Small laboratories that spin down cells and precipitates, twelve samples at a time, need an interchangeable fixed-angle rotor for their benchtop centrifuge. They use round-bottomed 15 ml tubes, 17 × 100 mm, and some of 16 × 100 mm. Caps are up to 19 mm across, and their tops lie 102 mm from the tube's bottom. The pellet must gather low on the outer wall, so that the liquid can be poured off.

One person lifts the rotor onto the shaft, fixes it with a 5 mm hex key (ISO 2936) and frees it with the same key, without a puller or loose parts. Between runs it stands on the bench. It is wiped with 70% ethanol, also underneath. The liquid of a broken tube must be caught in something that comes out by hand for washing and autoclaving.

The centrifuge is fixed. Its shaft has a cone, 12 mm at the wide end, tapering 1 in 10 on diameter. A cross pin there needs a slot 3.2 × 27.5 mm, 4 mm deep. The shaft's M10 × 1 end reaches 21.5 mm above the wide end. A sensor identifies the rotor by magnetic marks 19 mm from the axis, at 15, 45, 75, 195, 255 and 345 degrees from the pin.

| Item | Target or limit |
|---|---|
| Load | 12 full tubes, 35 g each |
| Top speed | 12,000 rpm |
| Force at the tube's outermost point | at least 14,500 × g |
| Swing diameter | at most 240 mm |
| Mass without tubes | at most 2.6 kg |
| Factor on yield, full load and speed | at least 2 |
| Balance | G2.5, ISO 21940-11 |
| Fixing torque | 3 to 5 N m |
| Running temperature | -20 to 40 °C |
| Autoclaving of what catches spills | 121 °C |
| Volume | 1,000 a year |
| Cost to make | at most 450 dollars |

# The design

**What the speed does to a 35 g tube**

12,000 rpm is 1,257 rad/s. To reach 14,500 × g, the tube's outermost point must run at 14,500 × 9.81 / 1,257² = 90 mm or more from the axis. There a full tube already pulls outward with 0.035 × 14,500 × 9.81 = 5.0 kN. Twelve of them do so at once, and the metal that holds them pulls on itself as well. Strength and mass therefore decide most of the design.

**How far out, and at what slant**

The caps set the inner limit. I put the mouths of the places on a 50 mm radius. A cap's top stands 16 mm further up the slanted axis. At 35 degrees its centre is then 50 - 16 × sin 35° = 40.8 mm out, and neighbouring centres are 21 mm apart, so 19 mm caps clear each other by about 2 mm.

With the same mouth radius, a slant of 25 degrees gives a sample radius of 91 mm and 14,700 × g. That leaves 1% in hand, and the pellet smears further along the wall. A slant of 45 degrees gives 113 mm, raises the load by a tenth and makes the body about 238 mm across, 1 mm a side from the limit. At 35 degrees the sample radius is 103 mm. The force is 1,257² × 0.103 / 9.81 = 16,600 × g, and each tube pulls 5.7 kN.

**A body in hoop tension**

With a liner to catch spills, each place pulls about 6.8 kN. This becomes hoop tension of 12 × 6.8 / 2π = 13.0 kN. The rim also loads itself: as a free aluminium ring it would see 2,810 × 1,257² × 0.1085² = 52 MPa. I estimate a peak of about 165 MPa at bores, pockets and screw holes, still to be tested.

A 6061 body, yielding at 276 MPa, would have a factor of only 1.7, and a casting would do worse. Titanium is strong enough, but 1.6 times as dense; in this shape it breaks both the mass limit and the cost aim. Aluminium 7075-T6 yields at about 430 MPa in a thick billet, which gives 2.6.

The body is a 217 mm cone with a rounded rim. Its side stands at 36 degrees, almost parallel to the bores. The outer wall is 1.4 mm just under the top face, where a bore is widest. Along the narrower seat it grows from 2.3 to 3.1 mm at the floor. The hollow underneath leaves 3.3 mm inboard of the seats. Two drilled pockets between each pair of places, 14 and 22 mm across, take out about 0.36 kg in all. Without them the rotor would weigh 2.7 kg, over the limit.

**Sleeves that stand, not hang**

Bare bores would let a broken tube's liquid onto the aluminium, and the whole rotor can't go into an autoclave. Each place therefore gets a loose, closed sleeve of polyphenylsulfone, which bears 121 °C.

Along the tube's axis the load is 5.7 × sin 35° = 3.3 kN. Hung from a flange, the sleeve's shank would carry that on 70 mm² of wall, or 47 MPa, a factor of only 1.5 on the plastic's yield of about 70 MPa. So the sleeve has no flange and stands on a round floor. There the load spreads over the floor's 232 mm², at 14 MPa. Polypropylene, yielding at roughly 30 MPa, would lose about a quarter of that at 40 °C, which leaves 22 / 14 = 1.6. Polyphenylsulfone, even with a quarter gone, keeps 52 / 14 = 3.7. It is dearer, and makes each sleeve 3 g heavier. The bore is 21.4 mm wide at the head and 20 mm along the seat, with 0.1 mm of play all round the sleeve.

**On and off the cone with one key**

The cone's half angle is 2.9 degrees, with a tangent of 0.05. Greased steel has a friction of about 0.1, so the cone sticks. A plain nut would leave the user pulling.

I make the nut captive in a stainless hub. Turned down, it clamps through a washer; 5 N m gives about 5 / (0.2 × 0.010) = 2.5 kN. Turned back, it rises 2 mm freely, then its foot meets an acetal bush under a screwed-in collar. The shaft stands 5 mm in the nut, so 3 mm of thread are left to jack the hub off. This opens the cone by 0.3 mm. Two engraved bars on the top face show where the slot for the cross pin lies.

**Closing the underside**

Left open, the hollow and its 24 pockets would churn air and trap liquid. A moulded polyamide cover with 1.6 mm walls closes them, and its rim bead is the rotor's foot. Screws would need holes in the loaded rim, so the cover is pressed onto the hub and bonded to the body. From 20 to -20 °C it shrinks about 0.2 mm more than the aluminium at the rim. A 0.5 mm layer of elastic adhesive is there to take that up. At speed the rim moves the other way: as a free nylon ring it would grow 1,130 × 1,257² × 0.1015³ / (2.5 × 10⁹) = 0.00075 m, or 0.75 mm. Whether this calls for a thicker layer or a stiffer cover must be worked out before release.

**The code ring**

Six block magnets sit in a moulded ring under the hub, which closes their slots from above. Each pulls outward with only 0.0003 × 1,257² × 0.019 = 9 N. An aluminium band around the ring keeps them in should the plastic crack.

**Making a thousand a year**

The body is turned from billet. Bores and pockets are drilled in an indexing jig, which costs less than milling them whole on five axes; a ball-nosed form drill cuts the bores' round floors there too, which is cheaper than ball-milling them. The body is anodised and painted, with the pilot bore masked. Twelve sleeves a rotor make 12,000 a year, enough for a mould. Cover and code ring are moulded too. Hub, nut, collar, bush and band are turned. Bought parts are four M5 × 16 button head screws, three grooved pins, six magnets and a shim ring.

**Assembly and balance**

1. Press the band over the code ring, bond in the magnets, and pin the ring to the hub.
2. Press the bush into the collar. Put washer and greased nut into the hub and screw the collar in with threadlocker.
3. Press the cover over the hub and lay the adhesive.
4. Lower the body over the collar onto the pilot and tighten the four screws.
5. Balance the rotor and drop in sleeves of matched mass.

G2.5 allows an offset of 2.5 / 1,257 = 0.002 mm. The 0.03 mm play on the hub's pilot can shift the body by 0.015 mm. The body is therefore balanced alone by deepening pockets, and the assembled rotor is trimmed with weights bonded to the cover's upright walls.

**Check against the brief**

- Twelve 35 g tubes: round-bottomed tubes of 16 and 17 mm fit the sleeve's bore of 17.2 to 17.5 mm, conical ones do not; whether every piece bears them is to be tested.
- Force: met by the 103 mm radius, 16,600 × g at 12,000 rpm against at least 14,500 × g.
- Pellet low on the outer wall: expected at 35 degrees, to be tested with cells and precipitates.
- Top speed: to be tested, together with the strength.
- Swing diameter: met, 217 mm of at most 240 mm.
- Mass: about 2.39 kg as it stands; to be weighed again with the lid.
- Factor on yield: to be tested in a guarded spin. I expect 2.6 in the body and, at 40 °C, 52 / 14 = 3.7 in a sleeve's floor under a 17 mm tube. A 16 mm tube bears on a smaller patch, whose stress is still to be worked out.
- Balance: to be tested on each rotor.
- Fixing at 3 to 5 N m and release with the same key: to be tested. A key forced to 5 N m while jacking would put 2.5 kN on the 55 mm² where the bush's foot bears on the collar, or 45 MPa.
- Running at -20 to 40 °C: to be tested; polyphenylsulfone stays tough in the cold, where polypropylene turns brittle, but the nylon code ring may loosen in its band, so their press fit needs working out for the cold.
- Autoclaving at 121 °C: to be tested, for the sleeves and the lid only.
- Wiping with 70% ethanol, also underneath: to be tested on paint, nylon and adhesive.
- Spills: missed for a full tube. At speed a slanted sleeve holds about 16 ml, liquid and broken tube together, so 15 ml and the tube's own wall overflow it, and nothing seals its mouth against spray. Before release the rotor needs a lid that seals over all twelve mouths and comes off by hand for the autoclave, with a trough that keeps the overflow out of the gaps round the sleeves and still holds it when the rotor stops. Its strength, hold and balance at speed have to be worked out and tested, within the 0.2 kg or so left under the mass limit. The model has no lid or trough yet.
- Volume: the processes chosen suit 1,000 a year; the makers' capacity is to be confirmed.
- Cost: not costed; every piece has to be priced against the 450 dollars before release. Aluminium, moulded sleeves and bores drilled in the jig down to their round floors serve it. The sleeves' dearer plastic works against it.

Two trade-offs remain. Servicing the nut means undoing threadlocked screws and collar, then balancing again. Bleach and alkalis attack the body, so it may only be wiped with ethanol.

design.py (build123d, millimetres) builds the pieces and their assembly, and ends with product, the parts list, where each made piece names the folder of its shop programs. Its other words: bodies: what moves as one, the first standing still; joins: how the copies of a body hold; joints: a tree, each at 0 in the pose drawn; stops: copies that meet at the end of a range; order: each copy with the way it comes from, and how far; show: about six seconds of the product at work; comes_out: pulls right out; spins: how it spins; hosted: borne by the machine named in part_of; part_of: the larger machine; yearly: how many are made in a year; spec: the ratings, loads, sizes and flows of such a product.

FILE: design.py
"""12-place fixed-angle centrifuge rotor for round-bottomed 15 ml tubes, 12,000 rpm."""
from math import asin, cos, degrees, radians, sin, tan

from build123d import *


# Places
PLACES, TUBE_ANGLE, FIRST_PLACE, SAMPLE_R = 12, 35, 15, 103
MOUTH_R, MOUTH_RISE = 50, 11  # middle of a sleeve's mouth: from the axis, and above the top face
POSE = -30  # direction of the driver groove
EDGE, DRAFT, DRILL_ANGLE = 0.3, 1, 118

# Sleeve
SLEEVE_D, STEP_D, STEP_DEPTH, LEAD_IN = 21.2, 19.4, 3.5, 0.5
TUBE_MOUTH_D, TUBE_FOOT_D = 17.5, 17.2  # standard hole for round 17 x 100 and 16 x 100 tubes
SHANK_D, SLEEVE_HEAD_L, GATE_FLAT = 19.8, 30, 0.2  # a thinner shank, moulded between side jaws without draft so that it fills its seat; a flat takes the gate

# Rotor body
BODY_D, BODY_H, TOP_D, TOP_EDGE_R, CONE_ANGLE, RIM_R = 217, 68, 145, 0.5, 36, 16
BORE_D, SEAT_D, SEAT_FROM = 21.4, 20, SLEEVE_HEAD_L + 1  # the seat and its round floor carry the sleeve's shank all along
COVER_GAP = 0.3  # the hollow follows the cover's back
PLATE, WEB = 5.5, 4  # the plate thins outward from the hub, which spares the screw holes
POCKETS = ((14, 43), (22, 66))  # diameter, and place down the tubes: they take the dead weight from between the places
POCKET_TOP, POCKET_DEPTH = 18, 28.5  # from inward of the tubes' axes to the drill's tip
PILOT_D, PILOT_PLAY = 25, 0.03  # centres the body on the hub
SCREWS, SCREW_CIRCLE, SCREW_HOLE = 4, 35, 5.3
BAR_R, BAR_L, BAR_W, BAR_CORNER, BAR_DEPTH = 16.5, 6, 2.4, 0.8, 0.3  # two engraved index bars, by which the groove is set on the driver

# Bottom cover
COVER_D, BEAD_W, FOOT, BOSS_D = 203, 6.5, 4, 50
WELL_R, WELL_Z = 78, 16.5  # where the lowest wall meets the cone
LEDGE_Z, LEDGE_FILLET, RECESS_R, RECESS_Z = 49.5, 3, 46.5, 60.5
MARK_D, MARK_DEPTH, DATE_D, MARK_ANGLE = 9.5, 0.2, 12, 18
RIM_MARKS, RIM_MARK_R, FLOOR_MARKS, FLOOR_MARK_R = 10, 88, 4, 34
WALL, ROOT_R = 1.6, 0.5
BOSS_LEAD, BOSS_PRESS, BOSS_LAND = 0.4, 0.35, 5  # the boss's bore narrows to a land that centres the cover on the hub
BOND = 0.5  # elastic adhesive fills the bead's groove and this gap over the flange: it seals the rim and keeps the cover from turning

# Hub: its cone and driver groove fit the centrifuge's own motor shaft
HUB_H, FLANGE_D, FLANGE_TOP, PILOT_PROUD = 27.5, 46.5, 4, 1
CONE_D, CONE_L, GROOVE_L, GROOVE_W = 12, 15.5, 27.5, 3.2
TAPER, GROOVE_DEPTH = 1 / 10, 4
SPIGOT_H = 1  # centres the code ring
HUB_D, ROOM_D = 45, 19  # shank inside the cover, and room for the nut's foot
TAP_DRILL, TAP_DEPTH, TAP_DRILL_DEPTH, PIN_HOLE_DEPTH = 4.2, 14, 17, 6.5

# Clamping nut
NUT_D, NUT_L, NUT_CHAMFER = 14, 36.5, 1.2
SOCKET_AF, SOCKET_SINK = 5.05, 6.2  # for hex key 5, ISO 2936
SOCKET_DEPTH, SOCKET_PILOT, SOCKET_DRILL_DEPTH = 6, 5.1, 7.5
NUT_FOOT_D, FLOAT = 18, 2  # captive foot, and its free play before it jacks the hub off the cone
SHAFT_THREAD, SHAFT_PITCH, NUT_THREAD_L, NUT_DRILL_DEPTH = 10, 1, 16, 19  # M10 x 1 of the motor shaft, which stands 5 in the nut: 2 to float, 3 to jack

# Collar and guide bush
COLLAR_D, COLLAR_H, COLLAR_AF, FLAT_H, COLLAR_CHAMFER = 24.5, 2.5, 22, 1.8, 0.5  # the body's pilot bore passes over it
COLLAR_THREAD, COLLAR_PITCH, COLLAR_L = 20, 1, 8  # M20 x 1, set with threadlocker
THREAD_CHAMFER, RELIEF_D, RELIEF_W = 0.7, 18.4, 2
BUSH_D, BUSH_PROUD, BUSH_BORE, BUSH_PRESS = 16, 2.5, 14.3, 0.1
BARB, BARB_PLAY = 0.3, 0.1  # the bush's end snaps over the collar
BUSH_FOOT_D, BUSH_FOOT_H = 18.6, 1.5  # takes the nut's thrust on release

# Code ring, and the band that holds it together at speed
RING_D, RING_BORE, RING_H, RING_LIP = 44.4, 34, 6, 0.8
BAND_H = 4.5
BAND_PRESS = 0.2  # tight over the moulded ring's whole scatter
PINS, PIN_CIRCLE, PIN_CLEAR, NOTCH_W, NOTCH_DEPTH = 3, 39.5, 2.5, 5.5, 2
CODE = (15, 45, 75, 195, 255, 345)  # magnets, in degrees from the groove
MAGNET_L, MAGNET_W, MAGNET_H, MAGNET_PLAY = 4, 2, 5, 0.15  # height and play
CORE_STEP, CORE_W, CORE_DEPTH = 15, 2.6, 4.6  # pockets that keep the ring's walls even

# Standard parts
SCREW_D, SCREW_L, HEAD_D, HEAD_H = 5, 16, 9.5, 2.75  # ISO 7380 head
PIN_D, PIN_L, PIN_HEAD_D, PIN_HEAD_H = 2, 8, 3.5, 1.2  # ISO 8746; the three ridges that bite into the hole are left out
WASHER_ID, WASHER_D, WASHER_T = 12, 18, 1  # DIN 988

# Worked out
SIN, COS, TAN = sin(radians(TUBE_ANGLE)), cos(radians(TUBE_ANGLE)), tan(radians(TUBE_ANGLE))
SLOPE = tan(radians(DRAFT))
POINT = 0.5 / tan(radians(DRILL_ANGLE / 2))  # height of a drill's cone, in diameters
TUBE_FOOT_Z = -(SAMPLE_R - TUBE_FOOT_D / 2 - MOUTH_R) / SIN  # centre of the sleeve's round floor
SLEEVE_L = SHANK_D / 2 - GATE_FLAT - TUBE_FOOT_Z
SEAT_FOOT_Z = TUBE_FOOT_Z + (SEAT_D - SHANK_D) / 2  # centre of the bore's round floor
RIM_Z = -(BODY_D / 2 - RIM_R - TOP_D / 2 + RIM_R / cos(radians(CONE_ANGLE))) / tan(radians(CONE_ANGLE))  # widest line
RIM_ANGLE = degrees(asin((BODY_H + RIM_Z) / RIM_R))  # from there to the bottom face
HUB_TOP = HUB_H + PLATE + PILOT_PROUD
HUB_THREAD_L = COLLAR_L + 1.5 * COLLAR_PITCH
BUSH_L = COLLAR_L + COLLAR_H + BUSH_PROUD
TOP_Z = FOOT + BODY_H
SEAT_Z = TOP_Z - PLATE
HUB_Z = SEAT_Z - HUB_H
RING_Z, BOSS_Z, FLOOR_Z = HUB_Z + SPIGOT_H, HUB_Z + FLANGE_TOP, SEAT_Z - COVER_GAP - WALL
NUT_Z = HUB_Z + CONE_L + WASHER_T
COLLAR_Z = HUB_Z + HUB_TOP
NUT_FOOT_H = COLLAR_Z - COLLAR_L - BUSH_FOOT_H - FLOAT - NUT_Z
DOWN, UP = (Align.CENTER, Align.CENTER, Align.MAX), (Align.CENTER, Align.CENTER, Align.MIN)


def section(*corners):
    """A half section in the XZ plane through corners (r, z) or (r, z, fillet)."""
    with BuildSketch(Plane.XZ) as sketch:
        Polygon(*[corner[:2] for corner in corners], align=None)
        for r, z, *radius in corners:
            if radius:
                fillet(sketch.vertices().sort_by_distance((r, z, 0))[0], *radius)
    return sketch.sketch


def drilled(d, start, depth):
    """The section of a blind hole with the drill's point; a negative depth goes down."""
    tip = start + depth + POINT * d * (1 if depth > 0 else -1)
    return section((0, start), (d / 2, start), (d / 2, start + depth), (0, tip))


def stepped(head_d, head_l, d, centre):
    """The section of a head, a slope of 45 degrees and a shank with a round end; it runs down from z = 0."""
    with BuildSketch(Plane.XZ) as sketch:
        with BuildLine():
            end = CenterArc((0, centre), d / 2, 0, -90)
            Polyline(end @ 1, (0, 0), (head_d / 2, 0), (head_d / 2, -head_l), (d / 2, -head_l - (head_d - d) / 2), end @ 0)
        make_face()
    return sketch.sketch


def dish(back):
    """Corners (r, z, fillet) of the cover's steps, from the well up to the floor, so far behind its underside."""
    knee, shoulder = back * tan(radians(TUBE_ANGLE / 2)), back * tan(radians(45 - TUBE_ANGLE / 2))
    return [(WELL_R + back, WELL_Z + knee, 1 + back),
            (WELL_R - (LEDGE_Z - WELL_Z) * TAN + shoulder, LEDGE_Z + back, LEDGE_FILLET + back),
            (RECESS_R + (RECESS_Z - LEDGE_Z) * SLOPE + back, LEDGE_Z + back, 1 if back else 2),
            (RECESS_R + back, RECESS_Z + knee, 1 + back),
            (RECESS_R - (FLOOR_Z - RECESS_Z) * TAN + shoulder, FLOOR_Z + back, 1 + back)]


def hollow(web=WEB):
    """Corners of the body's hollow, from the bottom face to the pilot bore."""
    mouth = WELL_R + WALL + COVER_GAP + (WELL_Z - FOOT) * SLOPE
    *steps, (corner, _, blend) = [(r, z - TOP_Z, radius) for r, z, radius in dish(WALL + COVER_GAP)]
    return [(mouth + 1, -BODY_H), (mouth, 1 - BODY_H), *steps, (corner - (PLATE - web) * TAN, -web, blend),
            (HUB_D / 2, -PLATE), (PILOT_D / 2 + EDGE, -PLATE), (PILOT_D / 2, EDGE - PLATE)]


def places():
    """The sleeves' mouths on the body, z pointing out along the tube."""
    return [Rot(0, 0, FIRST_PLACE + i * 360 / PLACES) * Pos(MOUTH_R, 0, MOUTH_RISE) * Rot(0, -TUBE_ANGLE, 0) for i in range(PLACES)]


def pocket_places(down):
    """Midway between the places, square to the hollow's cone, z pointing into the hollow."""
    return [Rot(0, 0, 180 / PLACES) * place * Pos(-POCKET_TOP, 0, -down) * Rot(0, -90, 0) for place in places()]


def screw_places():
    return PolarLocations(SCREW_CIRCLE / 2, SCREWS, 45)


def pin_places():
    return PolarLocations(PIN_CIRCLE / 2, PINS)


def make_body():
    """Origin: middle of the top face."""
    with BuildPart() as body:
        with BuildSketch(Plane.XZ) as outline:
            with BuildLine():
                rim = CenterArc((BODY_D / 2 - RIM_R, RIM_Z), RIM_R, CONE_ANGLE, -CONE_ANGLE - RIM_ANGLE)
                Polyline(rim @ 0, (TOP_D / 2, 0), (0, 0), (0, -BODY_H), rim @ 1)
            make_face()
            fillet(outline.vertices().sort_by_distance((TOP_D / 2, 0, 0))[0], TOP_EDGE_R)
        revolve()
        revolve(section((0, -BODY_H), *hollow(), (PILOT_D / 2, 0), (0, 0)), mode=Mode.SUBTRACT)
        with screw_places():
            Hole(SCREW_HOLE / 2)
        bore = revolve(stepped(BORE_D, SEAT_FROM, SEAT_D, SEAT_FOOT_Z), mode=Mode.PRIVATE)
        with Locations(*places()):
            add(bore, mode=Mode.SUBTRACT)
        for d, down in POCKETS:
            pocket = revolve(drilled(d, 0, POINT * d - POCKET_DEPTH), mode=Mode.PRIVATE)
            with Locations(*pocket_places(down)):
                add(pocket, mode=Mode.SUBTRACT)
        with BuildSketch():
            with PolarLocations(BAR_R, 2):
                RectangleRounded(BAR_L, BAR_W, BAR_CORNER)
        extrude(amount=-BAR_DEPTH, mode=Mode.SUBTRACT)
    return body.part


def sleeve_outside():
    return stepped(SLEEVE_D, SLEEVE_HEAD_L, SHANK_D, TUBE_FOOT_Z).split(Plane.XY.offset(-SLEEVE_L))


def sleeve_inside():
    with BuildSketch(Plane.XZ) as sketch:
        with BuildLine():
            floor = CenterArc((0, TUBE_FOOT_Z), TUBE_FOOT_D / 2, 0, -90)
            Polyline(floor @ 1, (0, 0), (STEP_D / 2, 0), (STEP_D / 2 - STEP_DEPTH * SLOPE, -STEP_DEPTH),
                     (TUBE_MOUTH_D / 2 + LEAD_IN / 2, -STEP_DEPTH), (TUBE_MOUTH_D / 2, -STEP_DEPTH - LEAD_IN), floor @ 0)
        make_face()
    return sketch.sketch


def make_sleeve():
    """Origin: middle of the mouth."""
    with BuildPart() as sleeve:
        revolve(sleeve_outside())
        revolve(sleeve_inside(), mode=Mode.SUBTRACT)
    return sleeve.part


def make_cover():
    """Origin: on the axis, under the foot bead."""
    under, top, rim = FOOT - BOND - WALL, FLOOR_Z + WALL, COVER_D / 2
    well_foot, land = WELL_R + (WELL_Z - under) * SLOPE, (HUB_D - BOSS_PRESS) / 2
    boss = [(land, top), (land, top - BOSS_LAND), ((HUB_D + BOSS_LEAD) / 2, BOSS_Z), (BOSS_D / 2, BOSS_Z, 0.8),
            (BOSS_D / 2 + (FLOOR_Z - BOSS_Z) * SLOPE / 1.5, FLOOR_Z, 1)]
    bead = [(rim - BEAD_W, under, ROOT_R), (rim - BEAD_W + 0.5, 0, 1.2), (rim - FOOT * SLOPE, 0, 3), (rim, FOOT)]
    groove = [(rim - WALL, FOOT), (rim - WALL - under * SLOPE, WALL, 3 - WALL),
              (rim - BEAD_W + WALL + 0.3, WALL, ROOT_R), (rim - BEAD_W + WALL, under + WALL, 1)]  # full of adhesive
    with BuildPart() as cover:
        revolve(section(*boss, *reversed(dish(0)), (well_foot, under, 2.5), *bead, *groove, (well_foot + WALL, under + WALL, 0.8), *dish(WALL)))
        with BuildSketch(Plane.XY.offset(under)):  # ejector lands and the date insert's seat
            with PolarLocations(RIM_MARK_R, RIM_MARKS):
                Circle(MARK_D / 2)
            with PolarLocations(RIM_MARK_R, 1, MARK_ANGLE):
                Circle(DATE_D / 2)
        with BuildSketch(Plane.XY.offset(FLOOR_Z)):
            with PolarLocations(FLOOR_MARK_R, FLOOR_MARKS, MARK_ANGLE):
                Circle(MARK_D / 2)
        extrude(amount=MARK_DEPTH, mode=Mode.SUBTRACT)
    return cover.part


def make_hub():
    """Origin: middle of the lower face."""
    pilot, thread = (PILOT_D - PILOT_PLAY) / 2, COLLAR_THREAD / 2
    with BuildPart() as hub:
        revolve(section((CONE_D / 2 + EDGE, 0), (RING_BORE / 2 - EDGE, 0), (RING_BORE / 2, EDGE), (RING_BORE / 2, SPIGOT_H),
                        (FLANGE_D / 2 - EDGE, SPIGOT_H), (FLANGE_D / 2, SPIGOT_H + EDGE), (FLANGE_D / 2, FLANGE_TOP), (HUB_D / 2, FLANGE_TOP),
                        (HUB_D / 2, HUB_H - EDGE), (HUB_D / 2 - EDGE, HUB_H), (pilot, HUB_H), (pilot, HUB_TOP - EDGE), (pilot - EDGE, HUB_TOP),
                        (thread + THREAD_CHAMFER, HUB_TOP), (thread, HUB_TOP - THREAD_CHAMFER), (thread, HUB_TOP - HUB_THREAD_L), (ROOM_D / 2, HUB_TOP - HUB_THREAD_L),
                        (ROOM_D / 2, CONE_L), ((CONE_D - CONE_L * TAPER) / 2, CONE_L), ((CONE_D - EDGE * TAPER) / 2, EDGE)))
        with BuildSketch():
            SlotOverall(GROOVE_L, GROOVE_W)
        extrude(amount=GROOVE_DEPTH, mode=Mode.SUBTRACT)
        tap_hole = revolve(drilled(TAP_DRILL, HUB_H, -TAP_DRILL_DEPTH), mode=Mode.PRIVATE)
        pin_hole = revolve(drilled(PIN_D, 0, PIN_HOLE_DEPTH), mode=Mode.PRIVATE)
        with screw_places():
            add(tap_hole, mode=Mode.SUBTRACT)
            with Locations((0, 0, HUB_H)):
                Hole(SCREW_D / 2, TAP_DEPTH)
        with pin_places():
            add(pin_hole, mode=Mode.SUBTRACT)
    return hub.part


def make_nut():
    """Origin: middle of the foot."""
    with BuildPart() as nut:
        revolve(section((0, 0), (NUT_FOOT_D / 2 - EDGE, 0), (NUT_FOOT_D / 2, EDGE), (NUT_FOOT_D / 2, NUT_FOOT_H), (NUT_D / 2, NUT_FOOT_H),
                        (NUT_D / 2, NUT_L - NUT_CHAMFER), (NUT_D / 2 - NUT_CHAMFER, NUT_L), (SOCKET_SINK / 2, NUT_L), (0, NUT_L - SOCKET_SINK / 2)))
        with Locations(Plane.YX):
            CounterSinkHole(SHAFT_THREAD / 2, SHAFT_THREAD / 2 + EDGE, NUT_THREAD_L, 90)
        revolve(drilled(SHAFT_THREAD - SHAFT_PITCH, 0, NUT_DRILL_DEPTH), mode=Mode.SUBTRACT)
        revolve(drilled(SOCKET_PILOT, NUT_L, -SOCKET_DRILL_DEPTH), mode=Mode.SUBTRACT)
        with BuildSketch(Plane.XY.offset(NUT_L)):
            RegularPolygon(SOCKET_AF / 2, 6, major_radius=False)
        extrude(amount=-SOCKET_DEPTH, mode=Mode.SUBTRACT)
    return nut.part


def make_collar():
    """Origin: middle of the head's underside."""
    head, thread = COLLAR_D / 2, COLLAR_THREAD / 2
    with BuildPart() as collar:
        revolve(section((BUSH_D / 2, COLLAR_H), (head - COLLAR_CHAMFER, COLLAR_H), (head, COLLAR_H - COLLAR_CHAMFER), (head, 0),
                        (RELIEF_D / 2, 0), (RELIEF_D / 2, -RELIEF_W), (thread, -RELIEF_W), (thread, -COLLAR_L + THREAD_CHAMFER), (thread - THREAD_CHAMFER, -COLLAR_L),
                        (BUSH_D / 2 + EDGE, -COLLAR_L), (BUSH_D / 2, -COLLAR_L + EDGE)))
        with BuildSketch(Plane.XY.offset(COLLAR_H)):  # spanner flats
            Rectangle(2 * COLLAR_D, 2 * COLLAR_D)
            Rectangle(COLLAR_AF, 2 * COLLAR_D, mode=Mode.SUBTRACT)
        extrude(amount=-FLAT_H, mode=Mode.SUBTRACT)
    return collar.part


def make_bush():
    """Origin: middle of the foot's upper face."""
    seat, hook = (BUSH_D + BUSH_PRESS) / 2, BUSH_L - BUSH_PROUD + BARB_PLAY
    with BuildPart() as bush:
        revolve(section((BUSH_BORE / 2, -BUSH_FOOT_H), (BUSH_FOOT_D / 2, -BUSH_FOOT_H), (BUSH_FOOT_D / 2, 0), (seat, 0),
                        (seat, hook), (BUSH_D / 2 + BARB, hook), (BUSH_D / 2 - BUSH_PRESS, BUSH_L), (BUSH_BORE / 2, BUSH_L)))
    return bush.part


def make_code_ring():
    """Origin: middle of the face that lies on the hub."""
    with BuildPart() as ring:
        revolve(section((RING_BORE / 2 + RING_H * SLOPE / 2, 0), (FLANGE_D / 2, 0), (FLANGE_D / 2, -RING_LIP), (RING_D / 2, -RING_LIP),
                        (RING_D / 2, -RING_H, EDGE), (RING_BORE / 2, -RING_H)))
        with BuildSketch(Plane.XY.offset(-RING_H)):
            with pin_places():
                Rectangle(2 * NOTCH_W, NOTCH_W)
        extrude(amount=NOTCH_DEPTH, mode=Mode.SUBTRACT)
        with pin_places():
            Hole(PIN_CLEAR / 2)
        with BuildSketch():  # magnet slots, open to the bore
            with Locations([Rot(0, 0, angle) * Pos(RING_BORE / 2, 0) for angle in CODE]):
                Rectangle(2 * (MAGNET_L + MAGNET_PLAY), MAGNET_W + 2 * MAGNET_PLAY)
        extrude(amount=-MAGNET_H - MAGNET_PLAY, taper=DRAFT / 2, mode=Mode.SUBTRACT)
        free = [angle for angle in range(0, 360, CORE_STEP) if angle not in CODE and angle % (360 / PINS)]
        with BuildSketch():
            with Locations([Rot(0, 0, angle) * Pos((RING_BORE + RING_D) / 4, 0) for angle in free]):
                RectangleRounded(CORE_W, CORE_W, ROOT_R)
        extrude(amount=-CORE_DEPTH, taper=DRAFT / 2, mode=Mode.SUBTRACT)
    return ring.part


def make_band():
    """Origin: middle of the edge that lies on the ring's lip."""
    with BuildPart() as band:
        Cylinder(FLANGE_D / 2, BAND_H, align=DOWN)
        Hole((RING_D - BAND_PRESS) / 2)
    return band.part


def make_screw():
    with BuildPart() as screw:
        with BuildSketch(Plane.XZ):
            with BuildLine():
                dome = RadiusArc((HEAD_D / 2, 0.4), (2.4, HEAD_H), -4)
                Polyline(dome @ 1, (0, HEAD_H), (0, -SCREW_L), (SCREW_D / 2 - 0.6, -SCREW_L), (SCREW_D / 2, 0.6 - SCREW_L), (SCREW_D / 2, 0), (HEAD_D / 2, 0), dome @ 0)
            make_face()
        revolve()
        with BuildSketch(Plane.XY.offset(HEAD_H)) as recess:  # six lobes, T25
            Circle(2.25)
            with PolarLocations(2.45, 6):
                Circle(0.83, mode=Mode.SUBTRACT)
            fillet(recess.vertices(), 0.3)
        extrude(amount=-2, mode=Mode.SUBTRACT)
    return screw.part


def make_pin():
    with BuildPart() as pin:
        with BuildSketch(Plane.XZ):
            with BuildLine():
                dome = TangentArc((0, PIN_HEAD_H), (PIN_HEAD_D / 2, 0), tangent=(1, 0))
                Polyline(dome @ 1, (PIN_D / 2, 0), (PIN_D / 2, -PIN_L), (0, -PIN_L), dome @ 0)
            make_face()
        revolve()
    return pin.part


def make_magnet():
    with BuildPart() as magnet:
        Box(MAGNET_L, MAGNET_W, MAGNET_H, align=(Align.MIN, Align.CENTER, Align.MAX))
    return magnet.part


def make_washer():
    with BuildPart() as washer:
        Cylinder(WASHER_D / 2, WASHER_T, align=UP)
        Hole(WASHER_ID / 2)
    return washer.part


def level(z):
    return Location((0, 0, z), (0, 0, POSE))


MOUTHS = [level(TOP_Z) * place for place in places()]

if __name__ == "__main__":
    sleeve, screw, pin, magnet = make_sleeve(), make_screw(), make_pin(), make_magnet()
    assembly = Compound(children=[
        level(TOP_Z) * make_body(),  # Rotor body-1
        Location() * make_cover(),  # Bottom cover-1
        level(HUB_Z) * make_hub(),  # Hub-1
        level(HUB_Z + CONE_L) * make_washer(),  # Thrust washer-1
        level(NUT_Z) * make_nut(),  # Clamping nut-1
        level(COLLAR_Z) * make_collar(),  # Collar-1
        level(COLLAR_Z - COLLAR_L) * make_bush(),  # Guide bush-1
        level(RING_Z) * make_code_ring(),  # Code ring-1
        level(RING_Z - RING_LIP) * make_band(),  # Ring band-1
        *[level(RING_Z) * Rot(0, 0, angle) * Pos((RING_BORE + MAGNET_PLAY) / 2, 0, 0) * magnet for angle in CODE],  # Magnet
        *[level(RING_Z - RING_H + NOTCH_DEPTH) * place * Rot(180, 0, 0) * pin for place in pin_places()],  # Grooved pin
        *[level(TOP_Z) * place * screw for place in screw_places()],  # Hub screw
        *[mouth * sleeve for mouth in MOUTHS],  # Sleeve
    ])


def copies(name, count):
    return [f"{name}-{i + 1}" for i in range(count)]


SLEEVES, MAGNETS = copies("Sleeve", PLACES), copies("Magnet", len(CODE))
PIN_COPIES, SCREW_COPIES = copies("Grooved pin", PINS), copies("Hub screw", SCREWS)
TUBE_AXES = [list(Plane(mouth).z_dir) for mouth in MOUTHS]
LOOSE = 360 * FLOAT / SHAFT_PITCH  # degrees from clamped to jacking
SLEEVE_TRAVEL, KEY = 83, [0, 0, NUT_Z + NUT_L - SOCKET_DEPTH / 2]
FIX_TORQUE, PLACE_LOAD = 4000, 5700  # N mm on the key; N from 35 g at the sample radius and top speed
OUTWARD = Vector(1, 0).rotate(Axis.Z, POSE + FIRST_PLACE)
SAMPLE = (MOUTHS[0] * Pos(0, 0, TUBE_FOOT_Z)).position + OUTWARD * TUBE_FOOT_D / 2
ABOVE, BELOW = [0, 0, 1], [0, 0, -1]

product = {
    "name": "12-place fixed-angle centrifuge rotor",
    "yearly": 1000,
    "part_of": "benchtop centrifuge",
    "pieces": {
        "Rotor body": {"folder": "body", "material": "aluminium 7075-T6", "finish": "#eeeeea paint"},
        "Sleeve": {"folder": "sleeve", "material": "PPSU", "finish": "#aeb1b6 plastic"},
        "Bottom cover": {"folder": "cover", "material": "PA6", "finish": "#b9bbc0 plastic"},
        "Hub": {"folder": "hub", "material": "stainless steel 303", "finish": "stainless steel",
                "threads": [{"male": False, "d": COLLAR_THREAD, "pitch": COLLAR_PITCH, "from": [0, 0, HUB_TOP], "to": [0, 0, HUB_TOP - HUB_THREAD_L]}]},
        "Clamping nut": {"folder": "nut", "material": "stainless steel 17-4PH", "finish": "stainless steel",
                         "threads": [{"male": False, "d": SHAFT_THREAD, "pitch": SHAFT_PITCH, "from": [0, 0, 0], "to": [0, 0, NUT_THREAD_L]}]},
        "Collar": {"folder": "collar", "material": "stainless steel 303", "finish": "stainless steel",
                   "threads": [{"male": True, "d": COLLAR_THREAD, "pitch": COLLAR_PITCH, "from": [0, 0, -RELIEF_W], "to": [0, 0, -COLLAR_L]}]},
        "Guide bush": {"folder": "bush", "material": "acetal (POM)", "finish": "black plastic"},
        "Code ring": {"folder": "code_ring", "material": "PA6", "finish": "#b9bd78 plastic"},
        "Ring band": {"folder": "band", "material": "aluminium 6061-T6", "finish": "aluminium"},
        "Thrust washer": {"bought": "shim ring 12 x 18 x 1, stainless steel, DIN 988", "material": "stainless steel 304", "finish": "stainless steel", "grams": 1.1},
        "Magnet": {"bought": "block magnet 4 x 2 x 5, neodymium, epoxy coated", "material": "neodymium magnet", "finish": "black", "grams": 0.3},
        "Grooved pin": {"bought": "grooved pin 2 x 8, round head, stainless steel, ISO 8746", "material": "stainless steel 304", "finish": "stainless steel", "grams": 0.25},
        "Hub screw": {"bought": f"ISO7380 M{SCREW_D}x{SCREW_L}", "material": "stainless steel 304", "finish": "stainless steel"},  # with a T25 recess
    },
    "bodies": {"rotor": ["Rotor body-1"], "nut": ["Clamping nut-1"], **{f"sleeve {i + 1}": [name] for i, name in enumerate(SLEEVES)}},
    "joins": [["Guide bush-1", "Collar-1", "press"], ["Guide bush-1", "Collar-1", "snap"], ["Ring band-1", "Code ring-1", "press"],
              ["Bottom cover-1", "Hub-1", "press"], ["Bottom cover-1", "Rotor body-1", "glue"],
              *[[name, "Hub-1", "glue"] for name in ["Collar-1", *SCREW_COPIES]],  # screwed in; the glue is threadlocker
              *[[name, "Code ring-1", "glue"] for name in MAGNETS],
              *[[name, "Hub-1", "press"] for name in PIN_COPIES]],
    "joints": [
        # The range is the nut's travel in the hub; on the shaft it turns on, jacking the rotor, until it leaves the thread
        {"name": "clamp", "type": "screw", "on": "rotor", "moves": "nut", "at": [0, 0, NUT_Z], "axis": ABOVE, "pitch": SHAFT_PITCH, "range": [0, LOOSE], "hosted": True},
        *[{"name": f"sleeve {i + 1}", "type": "slide", "on": "rotor", "moves": f"sleeve {i + 1}", "at": list(mouth.position), "axis": TUBE_AXES[i],
           "range": [0, SLEEVE_TRAVEL], "comes_out": True} for i, mouth in enumerate(MOUTHS)],
    ],
    "stops": [{"joint": "clamp", "at": 0, "between": ["Clamping nut-1", "Thrust washer-1"]},
              {"joint": "clamp", "at": LOOSE, "between": ["Clamping nut-1", "Guide bush-1"]}],
    "spins": {"axis": ABOVE, "at": [0, 0, HUB_Z]},  # on the centrifuge's shaft, not on its foot
    "order": [
        {"group": "code", "steps": [{"put": ["Code ring-1"]}, {"put": ["Ring band-1"], "from": BELOW, "travel": 10}, {"put": MAGNETS, "from": ABOVE, "travel": 10}]},
        {"group": "collar", "steps": [{"put": ["Collar-1"]}, {"put": ["Guide bush-1"], "from": BELOW, "travel": 20}]},
        {"put": ["Hub-1"]},
        {"put": ["@code"], "from": BELOW, "travel": 15},
        {"put": PIN_COPIES, "from": BELOW, "travel": 15},
        {"put": ["Thrust washer-1"], "from": ABOVE, "travel": 25},
        {"put": ["Clamping nut-1"], "from": ABOVE, "travel": 25},
        {"put": ["@collar"], "from": ABOVE, "travel": 40},
        {"put": ["Bottom cover-1"], "from": ABOVE, "travel": 100},
        {"put": ["Rotor body-1"], "from": ABOVE, "travel": 100},
        {"put": SCREW_COPIES, "from": ABOVE, "travel": 40},
        *[{"put": [name], "from": axis, "travel": 100} for name, axis in zip(SLEEVES, TUBE_AXES)],
    ],
    "show": [{"move": {"clamp": LOOSE}, "seconds": 1}, {"move": {"clamp": 0}, "seconds": 1},
             {"move": {"sleeve 1": 60}, "seconds": 0.7}, {"move": {"sleeve 1": 0}, "seconds": 0.7},
             {"move": {"spin": 1080}, "seconds": 3, "steady": True}],
    "spec": {
        "size": [BODY_D, BODY_D, None], "rpm": 12000, "rcf": 16582,
        "mates": [["Sleeve-1", "16x100 hole"]],  # at its wide end, which takes the round 15 ml tube of 17 x 100 too; not for conical tubes
        # Only the sleeves, pulled out, go into the autoclave; the rotor is wiped, and runs at -20 to 40 C
        "wetted": SLEEVES, "meets": ["water", "ethanol", "autoclave"], "range_c": [-20, 121], "grams": 2385,
        "loads": [{"on": "Sleeve-1", "newtons": PLACE_LOAD, "way": list(OUTWARD), "at": list(SAMPLE)}, {"joint": "clamp", "newton_metres": FIX_TORQUE / 1000}],
        # The hand holds a hex key where the grip is the nut, and the tube where the mate is one
        "acts": [
            {"act": "lift", "mate": "motor shaft", "grip": "Rotor body-1", "at": [BODY_D / 2, 0, TOP_Z + RIM_Z], "by": ["weight"],
             "curve": [[0, 23], [35, 23]], "source": "worked"},
            {"act": "rotor fix", "joint": "clamp", "from": LOOSE, "to": 0, "grip": "Clamping nut-1", "at": KEY, "hold": "Rotor body-1",
             "by": [["Clamping nut-1", "Thrust washer-1"], "thread and cone of the motor shaft", "grease"],
             "curve": [[LOOSE, 30], [45, 30], [20, 1500], [0, FIX_TORQUE]], "source": "worked"},
            {"act": "tube into hole", "mate": "16x100", "grip": "Sleeve-1", "at": list(MOUTHS[0].position), "hold": "Rotor body-1", "by": ["weight"],
             "curve": [[0, -0.2], [84, -0.2], [86, 2]], "source": "worked"},
            {"act": "tube from hole", "mate": "16x100", "grip": "Sleeve-1", "at": list(MOUTHS[0].position), "hold": "Rotor body-1", "by": ["weight"],
             "curve": [[0, 0.4], [86, 0.3]], "source": "worked"},
            {"act": "rotor release", "joint": "clamp", "from": 0, "to": LOOSE, "grip": "Clamping nut-1", "at": KEY, "hold": "Rotor body-1",
             "by": [["Clamping nut-1", "Thrust washer-1"], ["Clamping nut-1", "Guide bush-1"], "thread and cone of the motor shaft", "grease"],
             "curve": [[0, 3200], [45, 30], [LOOSE - 45, 30], [LOOSE, 1500]], "source": "worked"},
            {"act": "sleeve from hole", "joint": "sleeve 1", "from": 0, "to": SLEEVE_TRAVEL, "grip": "Sleeve-1", "at": list((MOUTHS[0] * Pos(0, 0, -4)).position),
             "hold": "Rotor body-1", "by": [["Sleeve-1", "Rotor body-1"]], "curve": [[0, 0.1], [SLEEVE_TRAVEL, 0.1]], "source": "worked"},
        ],
    },
}
